Morning. The boat owners and terrace people we sell to keep asking for a folding table that lives outside, so I want you to design one. It has to seat four, so the top needs to be at least 950 x 600 mm. I want three heights: one for eating on ordinary chairs, 680 to 760 mm, one for coffee below 500 mm, and one in between for drinks. The top should be level within a degree at each of them. One person changes the height with no tools and no loose parts to drop overboard.

Folded, it goes into a deck locker that is 1300 x 800 mm and 150 mm deep inside. People carry it along a side deck, so keep it under 15 kg. It must take 90 kg spread over the top at any height, and if someone leans on a long side with about 100 N the top shouldn't sway more than 5 mm. If you pick it up by the top to shift it, it has to stay locked at its height. It will get rain, spray and salt air all season, and water must not stand on the top.

We'll make about 300 a year and ship them assembled. We're an ordinary boat-joinery shop with saws, planers, a CNC router, a lathe, steam bending, laminating presses and a spray room. Locally we can get welding, sheet metal, castings, plastics, canvas work and plating, plus the usual chandlery and fastener suppliers.

The designer's answer:

**What the locker and the three heights ask for**

The top has to be large, light and drained, and the legs have to give three heights and then lie flat under it. The locker leaves 150 mm for everything, top included. The lowest height will drive the legs apart hardest, because they lie flattest there.

Four separate swing-down legs would fold well enough. But three heights would then mean four adjustments, and a level top would depend on all four being right. A telescopic column needs a foot wide enough for a 950 mm top, and that foot has to come off or fold too. Two X frames do it with one movement: opening the X lowers the top, and closing it raises the top.

The X could open across the table or along it. Across, the legs must lie within the locker's 800 mm. To raise a hinge to about 654 mm they would stand at 55° or steeper, with feet at best 460 mm apart in the direction people lean. Along the table there is room for a leg about 960 mm long, and the outer feet stand 530 mm apart across. I open it lengthwise.

**Keeping it level**

One pair of legs hinges at a fixed place under the top. The other pair carries a cross bar that locks at three places. I make both upper arms 435 mm, give all four legs the same outline, and put hinge and bar both 26 mm below the top. The top is then parallel to the floor whatever the opening. With the bar 566, 662 and 758 mm from the hinge, the arms lean at 49.4°, 40.4° and 29.4°, and the heights come out at 700, about 593 and about 447 mm. Each sole has a flat for the steep setting, then turns up 15° toward a rounded heel, so the foot rolls as the legs flatten.

**A top that doesn't hold water**

A solid 20 mm teak top of 995 x 695 mm would weigh about 8.9 kg, hold puddles, and bring the table to about 14.4 kg, close to the limit. I use a grating: 11 long and 17 cross strips, 25 mm wide at 50 mm pitch, leaving 216 openings 25 mm square. A glass still stands on it. The strips are half-lapped, so both sets lie flush. A cross strip carries about 45 N of the 890 N and overhangs the rail's centre by 147 mm. That is 0.7 N m, or 1.7 MPa even on its 10 mm half thickness.

The frame round it is 60 mm wide with a half-round edge and 40 mm corners. Stub tenons on the strips enter the frame, and a plywood key crosses each mitre.

**The hook that holds the height**

Pins through the legs would be loose parts. Plain open notches would lock under load, but the bar would fall out as soon as somebody lifted the top. So two teak rails under the top, 869 x 48 x 24 mm, each get three hooked slots. Weight on the table drives the bar away from the hinge, against the roof and end wall of a slot. When the table is lifted, the bar drops 8 mm into a pocket behind a nib.

The hanging legs pull the bar back toward the hinge, at up to 57° off plumb at coffee height. The nib's pocket side is therefore at 75°, steeper than the pull, and its crest is 1 mm above the centre of the hanging bar. The end wall leans at 60°, so that setting the table down slides the bar home. The mouth is a funnel about 24 mm wide, which makes the bar easy to find by hand.

**Loads at coffee height**

With 890 N on the top, each leg head takes about 222 N down. The feet touch 395 mm out from the crossing, so the thrust at each head is 222 x (379 + 395) / 213 = 807 N, and the resultant is 837 N.

- Leg at the crossing: the bending is slightly worse at dining height, where the crossing stands 72 mm off the top's centre and an inner foot takes about 263 N at up to 394 mm, or 104 N m. The section is 46 x 24 mm less its hole and recess, about 8,200 mm³, so 13 MPa. That is low for teak, which breaks at about 80 MPa even when wet.
- Rail above a slot: 20 x 24 mm is left, and the pull acts 16 mm below its middle. That gives 8.1 MPa in bending plus 1.7 MPa direct, about 10 MPa. The sag of the loaded top adds to this: about 46 N m at the dining slot, or another 14 MPa if the two rails bore it alone.
- Bar: 837 N acts 13 mm from its support, 10.9 N m on 170 mm³, or 64 MPa at the face of the support and somewhat more just inside it. Bright 316 rod of 12 mm has 380 MPa proof stress.

The bar needs deep sockets. A 24 mm leg gives only 17 mm, so I glue and screw a 28 mm head block inside each outer leg, which makes 45 mm. The block also stands 1 mm off the rail and guides it sideways. A spring pin locks bar to block.

**Sway**

A 100 N push across the top, shared by four legs, puts 25 N on the head and the foot of each, about 920 mm apart along the leg. If its stretcher joint held this alone, it would see 25 N x 920 mm = 23 N m. A 22 x 10 mm tenon alone would see about 28 MPa and could work loose in time, so each corner also gets a dowelled knee.

**Pivots**

Wood on wood would scrape off the varnish, so the moving faces stand 2.5 mm apart on nylon washers. Each pivot is a turned brass sleeve, driven into the outside piece and running in the inside one. An M6 screw seats on the sleeve's end, not on the wood, and leaves 0.5 mm free for swelling.

**Making 300 a year**

No mould or die pays at this number. The wood is teak, planed to few thicknesses: 20 mm for the top and 24 mm for rails, legs and batten. The CNC router cuts notches, tenons, mortises, leg profiles and slots. Notches run right across the strips, and mortises get small corner run-outs so that square tenons fit. The legs curve on a 2200 mm radius, shallow enough for the grain to run through. Knees come from offcuts, head blocks from thicker board. The bar is sawn from rod and cross-drilled in a jig. The sleeves are turned from bar. Wood screws, pivot screws, spring pins, washers and dowels are bought. Epoxy goes in the fixed joints, and varnish goes on after gluing so that glue faces stay bare. Before the varnish, a hot iron brands a warning into the top at the notched end.

**Order of assembly**

1. Lay the long strips notches up and glue in the cross strips. Add the long frame members, the keys and the short members.
2. Join the rails with the batten at the hinge end, and screw them up into two of the long strips.
3. Glue the inner legs, stretcher and knees. Fix the head blocks to the outer legs, then glue these up with their stretcher, knees and the bar, and drive the pins.
4. Join the two frames at the crossings, hook the bar in and fit the hinge pivots. Try every height for level and rocking. The table ships like this, assembled and folded.

**Check against the brief**

- Top at least 950 x 600 mm: met, 995 x 695 mm.
- Heights: met, at 700, about 593 and about 447 mm.
- Level within 1°: met by the equal arms and feet. 1° is 9.9 mm over the 566 mm from hinge to bar, and 0.5 mm of play at crossing and hinge gives at most 2 x 0.5 + 0.5 = 1.5 mm; each table is tried at assembly.
- Locker: met. Folded it is 128 mm thick and 695 mm wide. The inner feet stand about 90 mm past the end of the top, so it is about 1086 mm long.
- Under 15 kg: met. About 18.3 litres of teak at 0.65 kg/l is 11.9 kg, and metal brings it to about 12.6 kg.
- 90 kg spread: to be tested, loaded at each height. The stresses worked out above are low.
- Sway of 5 mm at 100 N: missed with an empty top, because the table then tips sideways at about 123 N x 247 / 700 = 43 N. With some 17 kg or more on the top it stays down, and the sway is to be tested. My estimate is 4.3 mm, which is close. Fixed feet that fit the locker can't cure the tipping: even 15 kg on feet 800 mm apart tips at 147 N x 400 / 700 = 84 N. The base needs a captive strap, drawn tight by hand to a deck eye if the buyer accepts such eyes, or on a terrace to a weight of at least 21 kg. It must pull with more than 100 N x 700 / 247 - 123 N = 160 N; 200 N leaves room for a lighter table. Where it is fixed to the base, and how it is drawn tight at each height, have to be worked out.
- Stays locked when lifted: the hook holds by its shape; brisk lifts are to be tested. If the table is tossed or turned over, the bar can come out.
- One person, no tools or loose parts: no tools or loose parts are needed. The effort is to be tested; I expect a 60 to 70 N lift and a push on the bar of 45 N at dining height, up to 95 N at coffee height.
- Drained top: met by the open grating; only drops stay on the flat wood.
- Salt air: to be tested over a season. Teak, 316 steel and nylon stand it, but the free-cutting brass can slowly lose zinc in salt water, and the A2 spring pins can rust. If they do, the brass parts must change to a dezincification-resistant brass and the pins to 316.

Some weak spots stay open. At dining height the feet stand 176 mm in from the notched end. A press 50 mm inside that end tips the table at about 123 N x 346 / 126 = 338 N. With one more cross strip at each end the top would be 1095 mm long and 0.7 kg heavier, and would tip there at about 130 N x 345 / 176 = 255 N, so I leave those two off. Even so nobody may sit there, and the words NO SEAT, which the model doesn't show yet, are to be branded into the frame at that end. A warning doesn't keep the table from tipping: the feet must reach further out, for which the locker leaves 1300 - 1086 = 214 mm, unless the buyer, who has yet to be asked, finds the warning enough. The warning, the sway strap and the two cures below are still missing from the model that follows. It can't be released before all four are in, and the feet reach further out or the buyer has accepted the warning. A bar let go less than half inside a mouth can slide off or rest on the tip of the wood, leaving the top askew. The tips must hang lower and be too narrow to rest on, so that they lead the bar into a seat, and each rail must end in a still deeper stop, or a bar that slips past the coffee tip lets the top fall. The shape of both has to be tried under load. Nothing latches the folded legs, so they must be held when it is carried. A strap fixed under the top must tie them up. How it is fixed and closed has to be worked out, and where it lies while the table stands, because the bar sweeps the space under the notched end.

design.py (build123d, millimetres) builds the pieces and their assembly, and ends with product, the parts list, where each made piece names the folder of its shop programs. Its other words: bodies: what moves as one, the first standing still; joins: how the copies of a body hold; joints: a tree, each at 0 in the pose drawn; after: joints that move first; holds_by: the pair that keeps a setting, or hand, or load; lifted: off the floor for this move; stops: copies that meet at the end of a range; order: each copy with the way it comes from, and how far; show: about six seconds of the product at work; carries: the load of its use; yearly: how many are made in a year; spec: the ratings, loads, sizes and flows of such a product.

FILE: design.py
"""Folding teak deck table: a grating top on two X frames that lock at three heights."""
from math import acos, atan, cos, degrees, hypot, radians, sin, tan

from build123d import *


HEIGHT = 700
TOP_T, BOARD = 20, 24  # planed thickness of the top, and of rails and legs
PLAY = 0.3  # in a joint that epoxy fills
GAP = 2.5  # between wooden faces that move

# Grating and frame
PITCH, STRIP_W = 50, 25
LONG_STRIPS, CROSS_STRIPS = 11, 17
FRAME_W, CORNER_R = 60, 40
TENON_L, MORTISE_DEPTH = 16, 17
RELIEF_R, RELIEF_IN = 2.1, 1.45  # the cutter runs out in each corner of a mortise
STRIP_TENON = (15, 8)  # width and thickness
SPLINE_T, SPLINE_R, SPLINE_DEPTH = 6, 40, 10  # lens-shaped key in each mitre
SPLINE_AT, SPLINE_TIP_R = 34, 2  # its middle, from the inner corner

# Legs: the origin is the crossing pivot, the head lies on -x
ARM = 435  # pivot to hinge, and pivot to locking bar
LEAN = 49.4  # of the upper arms at dining height
LEG_W, LEG_EDGE_R = 45, 3
SWEEP_R, SWEEP_ANGLE = 2200, 17
UPPER_SWEEP_X, LOWER_SWEEP_X = -85, -30  # where each edge starts to curve
HEEL_X, HEEL_ANGLE = 350, 15  # the sole turns up toward the heel this far from the pivot
TOE_R, HEEL_R = 7, 50

# Stretchers and knees
STRETCHER_W, STRETCHER_T, EDGE_R = 32, 20, 2
STRETCHER_AT, STRETCHER_TILT = (307, 31), 9
STRETCHER_TENON = (22, 10)
KNEE_L, KNEE_T, KNEE_TIP, KNEE_THROAT = 66, 16, 16, 24
KNEE_LOBE_R, KNEE_HOLLOW_R = 18, 30
DOWEL_D, DOWEL_L, DOWEL_AT = 8, 30, 35
DOWEL_HOLE, DOWEL_DEPTH = 8.1, 16

# Rails: heights are measured from the line through hinge and locking bar
HINGE_X, HINGE_DROP = 355, 26
RAIL_FROM, RAIL_TO, RAIL_H = -458, 411, 48
RAIL_Y = 4 * PITCH
BATTEN_TENON = (25, 8)
SLOTS, SLOT_PITCH = 3, 96
SLOT_W = 13  # between roof and nib
NIB_AT, NIB_R = 18, 1.5  # from the seat
SLANT, FLARE = 60, 45
# When the table is carried the bar hangs behind the nib, its centre below the crest; the legs pull it up to 60 degrees off plumb
LIP, RAMP = 8, 75
SCREW_XS = (-425, -325, -125, 125, 325)  # between the crossings
SCREW_D, SCREW_L, SCREW_SUNK = 4, 60, 4
SCREW_HOLE, SCREW_SINK, PILOT_D, PILOT_DEPTH = 4.5, 10, 2.8, 17

# Locking bar: each end is bedded in a leg and in a head block, which reaches in to the rail and guides it
BAR_D, BAR_DEPTH = 12, 18  # bright drawn 1.4401 rod, 380 MPa proof stress
BLOCK_R, BLOCK_TAIL_R, BLOCK_L, BLOCK_GAP = 14, 7, 60, 1
BLOCK_SCREW_AT, BLOCK_SCREW_L, BLOCK_PILOT_DEPTH = 25, 45, 19
PIN_D, PIN_L, PIN_WALL, PIN_SLOT = 3, 24, 0.6, 0.4  # ISO 8752, through block and bar

# Pivots: a brass sleeve, its knurled neck driven dry into the outside piece, and an ISO 7045 M6 x 10 screw that seats
# on its end through a washer; undone a few turns, the screw serves to knock the sleeve out
SLEEVE_HOLE, RUNNING_HOLE = 9.1, 9.5
RECESS_D, PAN_RECESS_D = 13, 14.5
SLEEVE_D, SLEEVE_HEAD_D, SLEEVE_HEAD_H, SLEEVE_CHAMFER = 9, 12.5, 2, 0.3
NECK_D, NECK_L, NECK_LEAD = 9.2, 10, 1  # before knurling
THREAD_D, THREAD_DEPTH, CORE_D, CORE_DEPTH = 6, 12, 5, 15
PAN_D, PAN_H, PAN_L, PAN_RECESS = 12, 4.6, 10, 6
HEAD_WASHER = (6.4, 14, 0.8)  # bore, outside, thickness: BS 4320 form D
WASHER = (10.5, 30, GAP)
END_PLAY = 0.5  # under the head washer, so that wet wood doesn't bind
SLEEVE_L = 2 * BOARD + GAP - SLEEVE_HEAD_H - PAN_RECESS + END_PLAY

# Places
LONG_SPAN, CROSS_SPAN = ((n + 1) * PITCH - STRIP_W for n in (CROSS_STRIPS, LONG_STRIPS))
TOP_L, TOP_W = LONG_SPAN + 2 * FRAME_W, CROSS_SPAN + 2 * FRAME_W
UNDERSIDE = HEIGHT - TOP_T
HINGE_Z = UNDERSIDE - HINGE_DROP
RAIL_BOTTOM = HINGE_DROP - RAIL_H
REACH = 2 * ARM * cos(radians(LEAN))  # hinge to locking bar
PIVOT_X, PIVOT_Z = HINGE_X - REACH / 2, HINGE_Z - ARM * sin(radians(LEAN))
INNER_Y, OUTER_Y = RAIL_Y + BOARD + GAP, RAIL_Y + 2 * (BOARD + GAP)
BATTEN_X = RAIL_TO - BOARD / 2
BATTEN_SPAN, INNER_SPAN, OUTER_SPAN = (2 * y - BOARD for y in (RAIL_Y, INNER_Y, OUTER_Y))
CONE_SUNK = SCREW_SINK / 2 - SCREW_D  # a screw's head lies so far below the rim of its cone
SINK_DEPTH = SCREW_SUNK - CONE_SUNK  # of the counterbore, down to its cone
BAR_L, BAR_HOLE = OUTER_SPAN + 2 * (BAR_DEPTH - 1), BAR_D + PLAY
BLOCK_T = BOARD + 2 * GAP - BLOCK_GAP
BLOCK_Y = (OUTER_SPAN - BLOCK_T) / 2
NIB = (NIB_AT, BAR_D / 2 - SLOT_W - NIB_R)  # the centre of its crest
SEAT_XS = [HINGE_X - REACH - i * SLOT_PITCH for i in range(SLOTS)]
STRETCHER_SEAT = Location(STRETCHER_AT, STRETCHER_TILT)
KNEE_DOWEL = (STRETCHER_SEAT * Pos(-STRETCHER_W / 2 - DOWEL_AT, 0)).position
FROM_BASE = (Align.CENTER, Align.CENTER, Align.MIN)


def stations(count):
    """The middles of so many strips."""
    return [(i - (count - 1) / 2) * PITCH for i in range(count)]


def mortise(tenon):
    """Fits a square tenon on all four sides."""
    width, thickness = (size + PLAY for size in tenon)
    with BuildSketch() as slot:
        Rectangle(width, thickness)
        with GridLocations(width - 2 * RELIEF_IN, thickness - 2 * RELIEF_IN, 2, 2):
            Circle(RELIEF_R)
    return slot.sketch


def spline_seat(length, end):
    """The middle of a spline in a frame member's mitre; y points out of the wood."""
    return Pos(end * (length / 2 - FRAME_W), FRAME_W) * Rot(0, 0, -45 * end) * Pos(end * SPLINE_AT, 0)


def frame_outline(length):
    """One side of the top, with both its corners; the outer edge lies on y = 0."""
    with BuildSketch() as outline:
        RectangleRounded(length, 2 * FRAME_W, CORNER_R, align=(Align.CENTER, Align.MIN))
    return outline.sketch


def frame_member(length, strips):
    with BuildPart() as member:
        extrude(frame_outline(length), TOP_T / 2, both=True)
        fillet(faces().sort_by(Axis.Z)[-1].edges(), TOP_T / 2)
        split(bisect_by=Plane.XY)
        mirror(about=Plane.XY)
        with BuildSketch():
            Trapezoid(length, FRAME_W, 45, align=(Align.CENTER, Align.MIN))
        extrude(amount=TOP_T, both=True, mode=Mode.INTERSECT)
        with Locations(*[spline_seat(length, end) * Pos(0, SPLINE_R - SPLINE_DEPTH) for end in (-1, 1)]):
            Cylinder(SPLINE_R, SPLINE_T + PLAY, mode=Mode.SUBTRACT)
        with BuildSketch(Plane.XZ.offset(-FRAME_W)):
            with GridLocations(PITCH, 0, strips, 1):
                add(mortise(STRIP_TENON))
        extrude(amount=MORTISE_DEPTH, mode=Mode.SUBTRACT)
    return member.part


def make_long_frame():
    return frame_member(TOP_L, CROSS_STRIPS)


def make_short_frame():
    return frame_member(TOP_W, LONG_STRIPS)


def spline_outline():
    with BuildSketch() as outline:
        with Locations((0, SPLINE_R - SPLINE_DEPTH)):
            Circle(SPLINE_R - PLAY)
        with Locations((0, SPLINE_DEPTH - SPLINE_R)):
            Circle(SPLINE_R - PLAY, mode=Mode.INTERSECT)
        fillet(vertices(), SPLINE_TIP_R)
    return outline.sketch


def make_spline():
    with BuildPart() as spline:
        extrude(spline_outline(), SPLINE_T / 2, both=True)
    return spline.part


def tenoned_bar(span, width, thickness, tenon, edge_r=0):
    """A bar along x with a tenon beyond each shoulder."""
    with BuildPart() as bar:
        Box(span, width, thickness)
        if edge_r:
            fillet(edges().filter_by(Axis.X), edge_r)
        Box(span + 2 * TENON_L, *tenon)
    return bar.part


def grating_strip(span, notches, pilots=()):
    """Notched to half its depth on the +z face."""
    with BuildPart() as strip:
        add(tenoned_bar(span, STRIP_W, TOP_T, STRIP_TENON))
        with GridLocations(PITCH, 0, notches, 1):  # half laps
            Box(STRIP_W + PLAY, STRIP_W, TOP_T / 2, align=FROM_BASE, mode=Mode.SUBTRACT)
        for x in pilots:
            with Locations((x, 0, TOP_T / 2)):
                Hole(PILOT_D / 2, PILOT_DEPTH)
    return strip.part


def make_long_strip():
    return grating_strip(LONG_SPAN, CROSS_STRIPS)


def make_rail_strip():
    return grating_strip(LONG_SPAN, CROSS_STRIPS, SCREW_XS)


def make_cross_strip():
    return grating_strip(CROSS_SPAN, LONG_STRIPS)


def on_wall(centre, offset, slope, y):
    """The point at height y of a wall that rises toward -x and passes centre at offset."""
    return centre[0] + offset / sin(radians(slope)) - (y - centre[1]) / tan(radians(slope)), y


def hook_slot():
    """Up the mouth, over the nib, into the seat; the seated bar lies on the origin."""
    r, floor, below = BAR_D / 2, RAIL_BOTTOM + LIP, RAIL_BOTTOM - NIB_R
    far = [on_wall(NIB, NIB_R + SLOT_W, FLARE, y) for y in (below, r)]
    hollows = [*[on_wall((0, 0), -r, SLANT, y) for y in (r, floor)], on_wall(NIB, -NIB_R, 180 - RAMP, floor)]
    with BuildSketch() as slot:
        with BuildLine():
            crest = CenterArc(NIB, NIB_R, 90 - SLANT, SLANT + RAMP)
            Polyline(crest @ 0, on_wall(NIB, NIB_R, SLANT, below), *far, *hollows, crest @ 1)
        make_face()
        fillet(vertices().sort_by_distance(far[1])[0], NIB_R + SLOT_W)
        fillet([vertices().sort_by_distance(corner)[0] for corner in hollows], r)
    return slot.sketch


def rail(out):
    """y is up; the face toward the legs looks along out * z."""
    inside = Pos(0, 0, -out * BOARD / 2)
    with BuildPart() as part:
        with Locations(((RAIL_FROM + RAIL_TO) / 2, RAIL_BOTTOM + RAIL_H / 2)):
            Box(RAIL_TO - RAIL_FROM, RAIL_H, BOARD)
        lower = edges().filter_by(Axis.X).group_by(Axis.Y)[0]
        ends = edges().filter_by(Axis.Y).group_by(Axis.Z)[-1 if out > 0 else 0]
        fillet(lower + ends, EDGE_R)
        with BuildSketch():
            with Locations(*[(x, 0) for x in SEAT_XS]):
                add(hook_slot())
        extrude(amount=BOARD, both=True, mode=Mode.SUBTRACT)
        with Locations(inside * Pos(HINGE_X, 0)):
            Hole(RUNNING_HOLE / 2)
            Hole(PAN_RECESS_D / 2, PAN_RECESS)
        with BuildSketch(inside):
            with Locations(Location((BATTEN_X, RAIL_BOTTOM + RAIL_H / 2), 90)):
                add(mortise(BATTEN_TENON))
        extrude(amount=MORTISE_DEPTH, both=True, mode=Mode.SUBTRACT)
        with Locations(*[Pos(x, RAIL_BOTTOM + SINK_DEPTH) * Rot(90, 0, 0) for x in SCREW_XS]):
            CounterSinkHole(SCREW_HOLE / 2, SCREW_SINK / 2, counter_sink_angle=90)
    return part.part


def make_front_rail():
    return rail(1)


def make_back_rail():
    return rail(-1)


def make_batten():
    return tenoned_bar(BATTEN_SPAN, RAIL_H, BOARD, BATTEN_TENON, EDGE_R)


def leg_outline():
    """A straight upper arm, and a foot that sweeps out and rolls on its heel at the lower heights."""
    r, sole = LEG_W / 2, Rot(0, 0, LEAN) * Pos(HEEL_X, -PIVOT_Z)
    with BuildSketch() as outline:
        with BuildLine():
            upper = JernArc((UPPER_SWEEP_X, r), (1, 0), SWEEP_R, SWEEP_ANGLE)
            lower = JernArc((LOWER_SWEEP_X, -r), (1, 0), SWEEP_R, SWEEP_ANGLE)
            Line(upper @ 1, lower @ 1)
            Line(upper @ 0, (-ARM, r))
            ThreePointArc((-ARM, r), (-ARM - r, 0), (-ARM, -r))
            Line((-ARM, -r), lower @ 0)
        make_face()
        for tilt in (0, HEEL_ANGLE):
            split(bisect_by=Plane(sole * Rot(0, 0, -tilt) * Plane.ZX.location))
        fillet(vertices().sort_by(Axis.X)[-3:-1], HEEL_R)
        fillet(vertices().sort_by(Axis.X)[-1], TOE_R)
    return outline.sketch


def leg(out, outer):
    """The outside face looks along out * z. Outer legs carry the locking bar, inner legs the hinge."""
    outside, inside = Pos(0, 0, out * BOARD / 2), Pos(0, 0, -out * BOARD / 2)
    head = Pos(-ARM, 0)
    with BuildPart() as part:
        extrude(leg_outline(), BOARD / 2, both=True)
        fillet(edges().group_by(Axis.Z)[0] + edges().group_by(Axis.Z)[-1], LEG_EDGE_R)
        with Locations(outside if outer else outside * head):
            Hole(SLEEVE_HOLE / 2)
            Hole(RECESS_D / 2, SLEEVE_HEAD_H)
        if outer:
            with Locations(inside * head):
                Hole(BAR_HOLE / 2, BAR_DEPTH)
            with Locations(inside * head * Pos(BLOCK_SCREW_AT, 0)):
                Hole(PILOT_D / 2, BLOCK_PILOT_DEPTH)
        else:
            with Locations(inside):
                Hole(RUNNING_HOLE / 2)
                Hole(PAN_RECESS_D / 2, PAN_RECESS)
        with Locations(inside * Pos(KNEE_DOWEL)):
            Hole(DOWEL_HOLE / 2, DOWEL_DEPTH)
        with BuildSketch(inside * STRETCHER_SEAT):
            add(mortise(STRETCHER_TENON))
        extrude(amount=MORTISE_DEPTH, both=True, mode=Mode.SUBTRACT)
    return part.part


def make_front_outer_leg():
    return leg(1, outer=True)


def make_back_outer_leg():
    return leg(-1, outer=True)


def make_front_inner_leg():
    return leg(-1, outer=False)


def make_back_inner_leg():
    return leg(1, outer=False)


def stretcher(span):
    with BuildPart() as bar:
        add(tenoned_bar(span, STRETCHER_W, STRETCHER_T, STRETCHER_TENON, EDGE_R))
        with Locations(Plane.XZ.offset(STRETCHER_W / 2)):
            with GridLocations(span - 2 * DOWEL_AT, 0, 2, 1):
                Hole(DOWEL_HOLE / 2, DOWEL_DEPTH)
    return bar.part


def make_outer_stretcher():
    return stretcher(OUTER_SPAN)


def make_inner_stretcher():
    return stretcher(INNER_SPAN)


BIAS = Rot(0, 0, 45)  # a knee lies aslant in its board, so that the grain runs from tip to tip
KNEE_HOLES = [BIAS * Pos(DOWEL_AT, 0) * Rot(90, 0, 0), BIAS * Pos(0, DOWEL_AT) * Rot(0, -90, 0)]


def knee_outline():
    lobes, throat = [(KNEE_L, KNEE_TIP), (KNEE_TIP, KNEE_L)], (KNEE_THROAT, KNEE_THROAT)
    with BuildSketch() as outline:
        Polygon((0, 0), (KNEE_L, 0), lobes[0], throat, lobes[1], (0, KNEE_L), align=None)
        fillet([vertices().sort_by_distance(lobe)[0] for lobe in lobes], KNEE_LOBE_R)
        fillet(vertices().sort_by_distance(throat)[0], KNEE_HOLLOW_R)
    return BIAS * outline.sketch


def make_knee():
    with BuildPart() as knee:
        extrude(knee_outline(), KNEE_T / 2, both=True)
        with Locations(*KNEE_HOLES):
            Hole(DOWEL_HOLE / 2, DOWEL_DEPTH)
    return knee.part


def block_outline():
    taper = degrees(acos((BLOCK_R - BLOCK_TAIL_R) / BLOCK_L))
    with BuildSketch() as outline:
        with BuildLine():
            boss = CenterArc((0, 0), BLOCK_R, taper, 360 - 2 * taper)
            tail = CenterArc((BLOCK_L, 0), BLOCK_TAIL_R, -taper, 2 * taper)
            Line(boss @ 1, tail @ 0)
            Line(tail @ 1, boss @ 0)
        make_face()
    return outline.sketch


def make_head_block():
    """The bar lies on the z axis, the tail points down the leg, and the +z face guides the rail."""
    with BuildPart() as block:
        extrude(block_outline(), BLOCK_T / 2, both=True)
        fillet(edges().group_by(Axis.Z)[-1], LEG_EDGE_R)
        Hole(BAR_HOLE / 2)
        with Locations(Plane.XZ):
            Hole(PIN_D / 2)
        with Locations((BLOCK_SCREW_AT, 0, BLOCK_T / 2)):
            CounterSinkHole(SCREW_HOLE / 2, SCREW_SINK / 2, counter_sink_angle=90)
    return block.part


def make_locking_bar():
    with BuildPart() as bar:
        Cylinder(BAR_D / 2, BAR_L)
        with Locations(*[Pos(0, 0, end * BLOCK_Y) * Rot(90, 0, 0) for end in (-1, 1)]):
            Hole(PIN_D / 2)
    return bar.part


def make_spring_pin():
    with BuildPart() as pin:
        Cylinder(PIN_D / 2, PIN_L)
        chamfer(edges().filter_by(GeomType.CIRCLE), PIN_WALL / 2)
        Hole(PIN_D / 2 - PIN_WALL)
        Box(PIN_SLOT, PIN_D, PIN_L, align=(Align.CENTER, Align.MIN, Align.CENTER), mode=Mode.SUBTRACT)
    return pin.part


def make_sleeve():
    """The head's underside lies on z = 0, the tapped end points to +z."""
    with BuildPart() as sleeve:
        with Locations((0, 0, -SLEEVE_HEAD_H)):
            Cylinder(SLEEVE_HEAD_D / 2, SLEEVE_HEAD_H, align=FROM_BASE)
        Cylinder(SLEEVE_D / 2, SLEEVE_L, align=FROM_BASE)
        Cylinder(NECK_D / 2, NECK_L, align=FROM_BASE)
        with Locations((0, 0, NECK_L)):
            Cone(NECK_D / 2, SLEEVE_D / 2, NECK_LEAD, align=FROM_BASE)
        rims = edges().filter_by(GeomType.CIRCLE).sort_by(Axis.Z)
        chamfer([rims[0], rims[-1]], SLEEVE_CHAMFER)
        with Locations((0, 0, SLEEVE_L)):
            Hole(THREAD_D / 2, THREAD_DEPTH)
            Hole(CORE_D / 2, CORE_DEPTH)
    return sleeve.part


def make_pivot_screw():
    with BuildPart() as screw:
        Cylinder(PAN_D / 2, PAN_H, align=FROM_BASE)
        fillet(edges().sort_by(Axis.Z)[-1], PAN_H / 2)
        with Locations((0, 0, -PAN_L)):
            Cylinder(THREAD_D / 2, PAN_L, align=FROM_BASE)
        with BuildSketch(Plane.XZ, Plane.YZ):  # cross recess
            Polygon((-3.4, PAN_H), (-1, 1), (1, 1), (3.4, PAN_H), align=None)
        extrude(amount=0.6, both=True, mode=Mode.SUBTRACT)
    return screw.part


def flat_washer(bore, outside, thickness):
    with BuildPart() as washer:
        Cylinder(outside / 2, thickness, align=FROM_BASE)
        Hole(bore / 2)
    return washer.part


def make_washer():
    return flat_washer(*WASHER)


def make_head_washer():
    return flat_washer(*HEAD_WASHER)


def make_dowel():
    with BuildPart() as dowel:
        Cylinder(DOWEL_D / 2, DOWEL_L)
        chamfer(edges().filter_by(GeomType.CIRCLE), 1)
    return dowel.part


def wood_screw(length):
    r = SCREW_D / 2
    with BuildPart() as screw:
        with BuildSketch(Plane.XZ):
            Polygon((0, 0), (0, -length), (r, 1.2 * SCREW_D - length), (r, -r), (SCREW_D, 0), align=None)
        revolve(axis=Axis.Z)
    return screw.part


def make_rail_screw():
    return wood_screw(SCREW_L)


def make_block_screw():
    return wood_screw(BLOCK_SCREW_L)


if __name__ == "__main__":
    top = Pos(0, 0, HEIGHT - TOP_T / 2)
    long_sides = [top * Rot(0, 0, turn) * Pos(0, -TOP_W / 2) for turn in (0, 180)]
    short_sides = [top * Rot(0, 0, turn) * Pos(0, -TOP_L / 2) for turn in (90, 270)]
    long_rows = {y: top * Pos(0, y) * Rot(180, 0, 0) for y in stations(LONG_STRIPS)}
    rails = Pos(0, 0, HINGE_Z) * Rot(90, 0, 0)
    outer = Pos(PIVOT_X, 0, PIVOT_Z) * Rot(90, 0, -LEAN)
    inner = Pos(PIVOT_X, 0, PIVOT_Z) * Rot(0, 0, 180) * Rot(90, 0, -LEAN)
    across = STRETCHER_SEAT * Plane.ZX.location
    knees = [frame * across * Pos(end * span / 2, -STRETCHER_W / 2) * Rot(0, 0, turn) * BIAS.inverse()
             for frame, span in ((outer, OUTER_SPAN), (inner, INNER_SPAN)) for end, turn in ((1, 180), (-1, 270))]
    blocks = [outer * Pos(-ARM, 0) * Rot(turn, 0, 0) * Pos(0, 0, -BLOCK_Y) for turn in (180, 0)]
    pivots = [Pos(x, side * y, z) * Rot(90 * side, 0, 0)  # on the outside face, z pointing inward
              for x, y, z in ((PIVOT_X, OUTER_Y + BOARD / 2, PIVOT_Z), (HINGE_X, INNER_Y + BOARD / 2, HINGE_Z))
              for side in (-1, 1)]
    screws = [Pos(x, y, UNDERSIDE - RAIL_H + SCREW_SUNK) * Rot(180, 0, 0) for y in (-RAIL_Y, RAIL_Y) for x in SCREW_XS]
    long_frame, short_frame, spline = make_long_frame(), make_short_frame(), make_spline()
    long_strip, rail_strip, cross_strip = make_long_strip(), make_rail_strip(), make_cross_strip()
    knee, dowel, rail_screw = make_knee(), make_dowel(), make_rail_screw()
    head_block, block_screw, spring_pin = make_head_block(), make_block_screw(), make_spring_pin()
    sleeve, washer, head_washer, pivot_screw = make_sleeve(), make_washer(), make_head_washer(), make_pivot_screw()

    assembly = Compound(children=[
        *[place * long_frame for place in long_sides],  # Long frame
        *[place * short_frame for place in short_sides],  # Short frame
        *[place * spline_seat(TOP_L, end) * spline for place in long_sides for end in (-1, 1)],  # Spline
        *[place * long_strip for y, place in long_rows.items() if abs(y) != RAIL_Y],  # Long strip
        *[long_rows[y] * rail_strip for y in (-RAIL_Y, RAIL_Y)],  # Rail strip
        *[top * Pos(x, 0) * Rot(0, 0, 90) * cross_strip for x in stations(CROSS_STRIPS)],  # Cross strip
        rails * Pos(0, 0, RAIL_Y) * make_front_rail(),  # Front rail-1
        rails * Pos(0, 0, -RAIL_Y) * make_back_rail(),  # Back rail-1
        Pos(BATTEN_X, 0, UNDERSIDE - RAIL_H / 2) * Plane.YZ.location * make_batten(),  # Batten-1
        *[place * rail_screw for place in screws],  # Rail screw
        outer * Pos(0, 0, OUTER_Y) * make_front_outer_leg(),  # Front outer leg-1
        outer * Pos(0, 0, -OUTER_Y) * make_back_outer_leg(),  # Back outer leg-1
        outer * across * make_outer_stretcher(),  # Outer stretcher-1
        outer * Pos(-ARM, 0) * make_locking_bar(),  # Locking bar-1
        *[place * head_block for place in blocks],  # Head block
        *[place * Pos(BLOCK_SCREW_AT, 0, BLOCK_T / 2 - CONE_SUNK) * block_screw for place in blocks],  # Block screw
        *[place * Rot(90, 0, 0) * spring_pin for place in blocks],  # Spring pin
        inner * Pos(0, 0, -INNER_Y) * make_front_inner_leg(),  # Front inner leg-1
        inner * Pos(0, 0, INNER_Y) * make_back_inner_leg(),  # Back inner leg-1
        inner * across * make_inner_stretcher(),  # Inner stretcher-1
        *[place * knee for place in knees],  # Knee
        *[place * hole * dowel for place in knees for hole in KNEE_HOLES],  # Dowel
        *[place * Pos(0, 0, SLEEVE_HEAD_H) * sleeve for place in pivots],  # Sleeve
        *[place * Pos(0, 0, BOARD) * washer for place in pivots],  # Washer
        *[place * Pos(0, 0, SLEEVE_HEAD_H + SLEEVE_L) * head_washer for place in pivots],  # Head washer
        *[place * Pos(0, 0, SLEEVE_HEAD_H + SLEEVE_L + HEAD_WASHER[2]) * pivot_screw for place in pivots],  # Pivot screw
    ])


def copies(name, *numbers):
    return [f"{name}-{n}" for n in numbers]


def put(names, way, travel):
    return {"put": names, "from": way, "travel": travel}


LONG = copies("Long strip", *range(1, LONG_STRIPS - 1)) + copies("Rail strip", 1, 2)
CROSS = copies("Cross strip", *range(1, CROSS_STRIPS + 1))
BOTH_FRAMES = ("Knee", "Sleeve", "Washer", "Head washer", "Pivot screw")
# spline, long frame, short frame
CORNERS = [(1, 1, 2), (2, 1, 1), (3, 2, 1), (4, 2, 2)]
# knee, its leg, its stretcher, its dowel into the leg, its dowel into the stretcher
BRACES = [("Knee-1", "Front outer leg-1", "Outer stretcher-1", "Dowel-2", "Dowel-1"),
          ("Knee-2", "Back outer leg-1", "Outer stretcher-1", "Dowel-3", "Dowel-4"),
          ("Knee-3", "Back inner leg-1", "Inner stretcher-1", "Dowel-6", "Dowel-5"),
          ("Knee-4", "Front inner leg-1", "Inner stretcher-1", "Dowel-7", "Dowel-8")]
HEADS = [("Head block-1", "Front outer leg-1"), ("Head block-2", "Back outer leg-1")]
GLUED = [
    *[(a, b) for a in LONG for b in CROSS + copies("Short frame", 1, 2)],
    *[(a, b) for a in CROSS for b in copies("Long frame", 1, 2)],
    *[pair for s, a, b in CORNERS for pair in ((f"Long frame-{a}", f"Short frame-{b}"),
                                               (f"Spline-{s}", f"Long frame-{a}"), (f"Spline-{s}", f"Short frame-{b}"))],
    *[pair for k, l, s, a, b in BRACES for pair in ((l, s), (k, l), (k, s), (a, k), (a, l), (b, k), (b, s))],
    ("Batten-1", "Front rail-1"), ("Batten-1", "Back rail-1"),
    *[pair for block, l in HEADS for pair in ((block, l), ("Locking bar-1", block), ("Locking bar-1", l))],
    *[(f"Pivot screw-{n}", f"Sleeve-{n}") for n in (1, 2, 3, 4)],  # thread lock, which a screwdriver undoes
]
PRESSED = [
    ("Sleeve-1", "Front outer leg-1"), ("Sleeve-2", "Back outer leg-1"),
    ("Sleeve-3", "Front inner leg-1"), ("Sleeve-4", "Back inner leg-1"),
    ("Spring pin-1", "Locking bar-1"), ("Spring pin-2", "Locking bar-1"),
]
FRONT, BACK, DOWN = [0, -1, 0], [0, 1, 0], [0, 0, -1]
FOLDED = 42.95  # the legs have turned so far when the head blocks meet the inner feet
FOLDED_X = HINGE_X - 2 * ARM * cos(radians(LEAN - FOLDED))
THROWN_BACK = -132.0  # the hinge, when the top has tipped over onto the inner legs
SHUT = -76.3  # the scissors, when the head blocks meet the heads of the inner legs
PAST_RAILS = 60  # the scissors, when the bar is beyond the ends of the rails
CLEAR = BAR_D / 2 + GAP - RAIL_BOTTOM  # the bar passes under the rails
# From a seat: over the nib, round its crest and down the mouth, as (toward the hinge, down)
WAY_OUT = [(NIB_AT, 0.2), (NIB_AT + 5.5, 2.5), (NIB_AT + 28, CLEAR)]
DINING, COFFEE = SEAT_XS[0], SEAT_XS[-1]
SLOPE = radians(LEAN - STRETCHER_TILT)


def leg_frame(front, back, way, legs, *also):
    """Knees onto the stretcher, then a leg onto each end; way is the side of the heads."""
    up_the_leg = [way * cos(SLOPE), 0, sin(SLOPE)]
    return [{"put": [front[2], *also]},
            put([front[4], back[4]], up_the_leg, 40), put([front[0], back[0]], up_the_leg, 40),
            put([front[3]], FRONT, 40), put([back[3]], BACK, 40),
            put([legs[0]], FRONT, 60), put([legs[1]], BACK, 60)]


def leg_with_block(name, n, inward):
    block, outer_leg = HEADS[n - 1]
    return {"group": name, "steps": [{"put": [outer_leg]}, put([block], inward, 20), put(copies("Block screw", n), inward, 50)]}


def pivot_steps(front, back):
    return [put(copies("Washer", front, back), DOWN, 80),
            put(copies("Sleeve", front), FRONT, 60), put(copies("Sleeve", back), BACK, 60),
            *[put(copies(name, n), way, 30) for name in ("Head washer", "Pivot screw") for n, way in ((front, BACK), (back, FRONT))]]


def bar_to(x, drop, seconds):
    turn = LEAN - degrees(acos(hypot(HINGE_X - x, drop) / (2 * ARM)))
    return {"move": {"hinge": round(turn - degrees(atan(drop / (HINGE_X - x))), 2), "scissors": round(2 * turn, 2)},
            "seconds": seconds}


def unhook(seat):
    return [bar_to(seat + x, drop, 0.2) for x, drop in WAY_OUT]


def hook(seat, seconds):
    """The bar travels under the rails to a mouth, and slides up it into the seat."""
    return [bar_to(seat + x, drop, seconds if drop == CLEAR else 0.2) for x, drop in (*WAY_OUT[::-1], (0, 0))]


def teak(*names):
    return {name: {"folder": name.lower().replace(" ", "_"), "material": "teak", "finish": "teak"} for name in names}


product = {
    "name": "Folding teak deck table",
    "yearly": 300,
    "pieces": {
        **teak("Long frame", "Short frame", "Long strip", "Rail strip", "Cross strip", "Front rail", "Back rail", "Batten",
               "Front outer leg", "Back outer leg", "Front inner leg", "Back inner leg",
               "Outer stretcher", "Inner stretcher", "Knee", "Head block"),
        "Spline": {"folder": "spline", "material": "plywood", "finish": "plywood"},  # marine plywood
        "Locking bar": {"folder": "locking_bar", "material": "stainless steel 316", "finish": "stainless steel"},
        "Sleeve": {"folder": "sleeve", "material": "brass C360", "finish": "brass"},
        "Pivot screw": {"bought": f"ISO7045 M{THREAD_D}x{PAN_L}", "material": "brass", "finish": "brass"},
        "Rail screw": {"bought": f"WOOD {SCREW_D}x{SCREW_L}", "material": "stainless steel 316", "finish": "stainless steel"},
        "Block screw": {"bought": f"WOOD {SCREW_D}x{BLOCK_SCREW_L}", "material": "stainless steel 316", "finish": "stainless steel"},
        "Spring pin": {"bought": "slotted spring pin ISO 8752 3 x 24, A2 stainless", "material": "stainless spring steel 301",
                       "finish": "stainless steel", "grams": 0.8},
        "Washer": {"bought": "plastic washer M10, 10.5 x 30 x 2.5, wide, nylon", "material": "pa66", "finish": "white nylon", "grams": 1.8},
        "Head washer": {"bought": "washer M6 BS 4320 form D, 6.4 x 14 x 0.8, brass", "material": "brass", "finish": "brass", "grams": 0.8},
        "Dowel": {"bought": f"teak dowel pin {DOWEL_D} x {DOWEL_L}", "material": "teak", "finish": "teak", "grams": 1},
    },
    "bodies": {
        "top": [],
        "inner legs": ["Front inner leg-1", "Back inner leg-1", "Inner stretcher-1", *copies("Dowel", 5, 6, 7, 8),
                       *[copy for name in BOTH_FRAMES for copy in copies(name, 3, 4)]],
        "outer legs": ["Front outer leg-1", "Back outer leg-1", "Outer stretcher-1", "Locking bar-1", *copies("Dowel", 1, 2, 3, 4),
                       *[copy for name in (*BOTH_FRAMES, "Head block", "Block screw", "Spring pin") for copy in copies(name, 1, 2)]],
    },
    "joins": [[a, b, "glue"] for a, b in GLUED] + [[a, b, "press"] for a, b in PRESSED],
    # The bar holds the three heights in the seats of both rails; unhooked or folded, the legs swing free in the hand
    # The table is lifted only to fold it; a height is set with the feet on the floor, and the top moves
    "joints": [
        {"name": "hinge", "type": "hinge", "on": "top", "moves": "inner legs", "at": [HINGE_X, 0, HINGE_Z], "axis": BACK,
         "range": [THROWN_BACK, FOLDED], "after": {"scissors": PAST_RAILS},
         "holds_by": ["Locking bar-1", "Front rail-1"], "lifted": True},
        {"name": "scissors", "type": "hinge", "on": "inner legs", "moves": "outer legs", "at": [PIVOT_X, 0, PIVOT_Z], "axis": FRONT,
         "range": [SHUT, 2 * FOLDED], "after": {"hinge": THROWN_BACK},
         "holds_by": ["Locking bar-1", "Front rail-1"], "lifted": True},
    ],
    "stops": [{"joint": "hinge", "at": THROWN_BACK, "between": ["Front inner leg-1", "Short frame-1"]},
              *[{"joint": "scissors", "at": at, "between": ["Head block-1", "Front inner leg-1"]} for at in (SHUT, 2 * FOLDED)]],
    "order": [
        {"put": LONG}, put(CROSS, DOWN, 40),
        put(["Long frame-1"], FRONT, 40), put(["Long frame-2"], BACK, 40),
        put(copies("Spline", 2, 3), [1, 0, 0], 60), put(copies("Spline", 1, 4), [-1, 0, 0], 60),
        put(["Short frame-1"], [1, 0, 0], 80), put(["Short frame-2"], [-1, 0, 0], 80),
        {"group": "rails", "steps": [{"put": ["Batten-1"]}, put(["Front rail-1"], FRONT, 40), put(["Back rail-1"], BACK, 40)]},
        put(["@rails"], DOWN, 60),
        put(copies("Rail screw", *range(1, 2 * len(SCREW_XS) + 1)), DOWN, 70),
        {"group": "inner frame", "steps": leg_frame(BRACES[3], BRACES[2], 1, ["Front inner leg-1", "Back inner leg-1"])},
        leg_with_block("front leg", 1, BACK), leg_with_block("back leg", 2, FRONT),
        {"group": "base", "steps": [*leg_frame(BRACES[0], BRACES[1], -1, ["@front leg", "@back leg"], "Locking bar-1"),
                                    put(copies("Spring pin", 1, 2), [sin(radians(LEAN)), 0, cos(radians(LEAN))], 40),
                                    put(["@inner frame"], [-cos(radians(LEAN)), 0, -sin(radians(LEAN))], 520),
                                    *pivot_steps(1, 2)]},
        {"put": ["@base"], "path": [*[[b[0] - a[0], 0, a[1] - b[1]] for a, b in zip([(0, 0), *WAY_OUT], WAY_OUT)], [0, 0, -60]]},
        *pivot_steps(3, 4),
    ],
    "show": [
        *unhook(DINING), *hook(COFFEE, 0.8), bar_to(COFFEE, 0, 0.4), *unhook(COFFEE),
        bar_to(FOLDED_X + 1, CLEAR, 0.8), bar_to(FOLDED_X, 0, 0.4), bar_to(FOLDED_X + 1, CLEAR, 0.4), *hook(DINING, 1.2),
    ],
    "carries": [{"on": LONG, "newtons": 890}],
    "spec": {"size": [TOP_L, TOP_W, HEIGHT]},
}
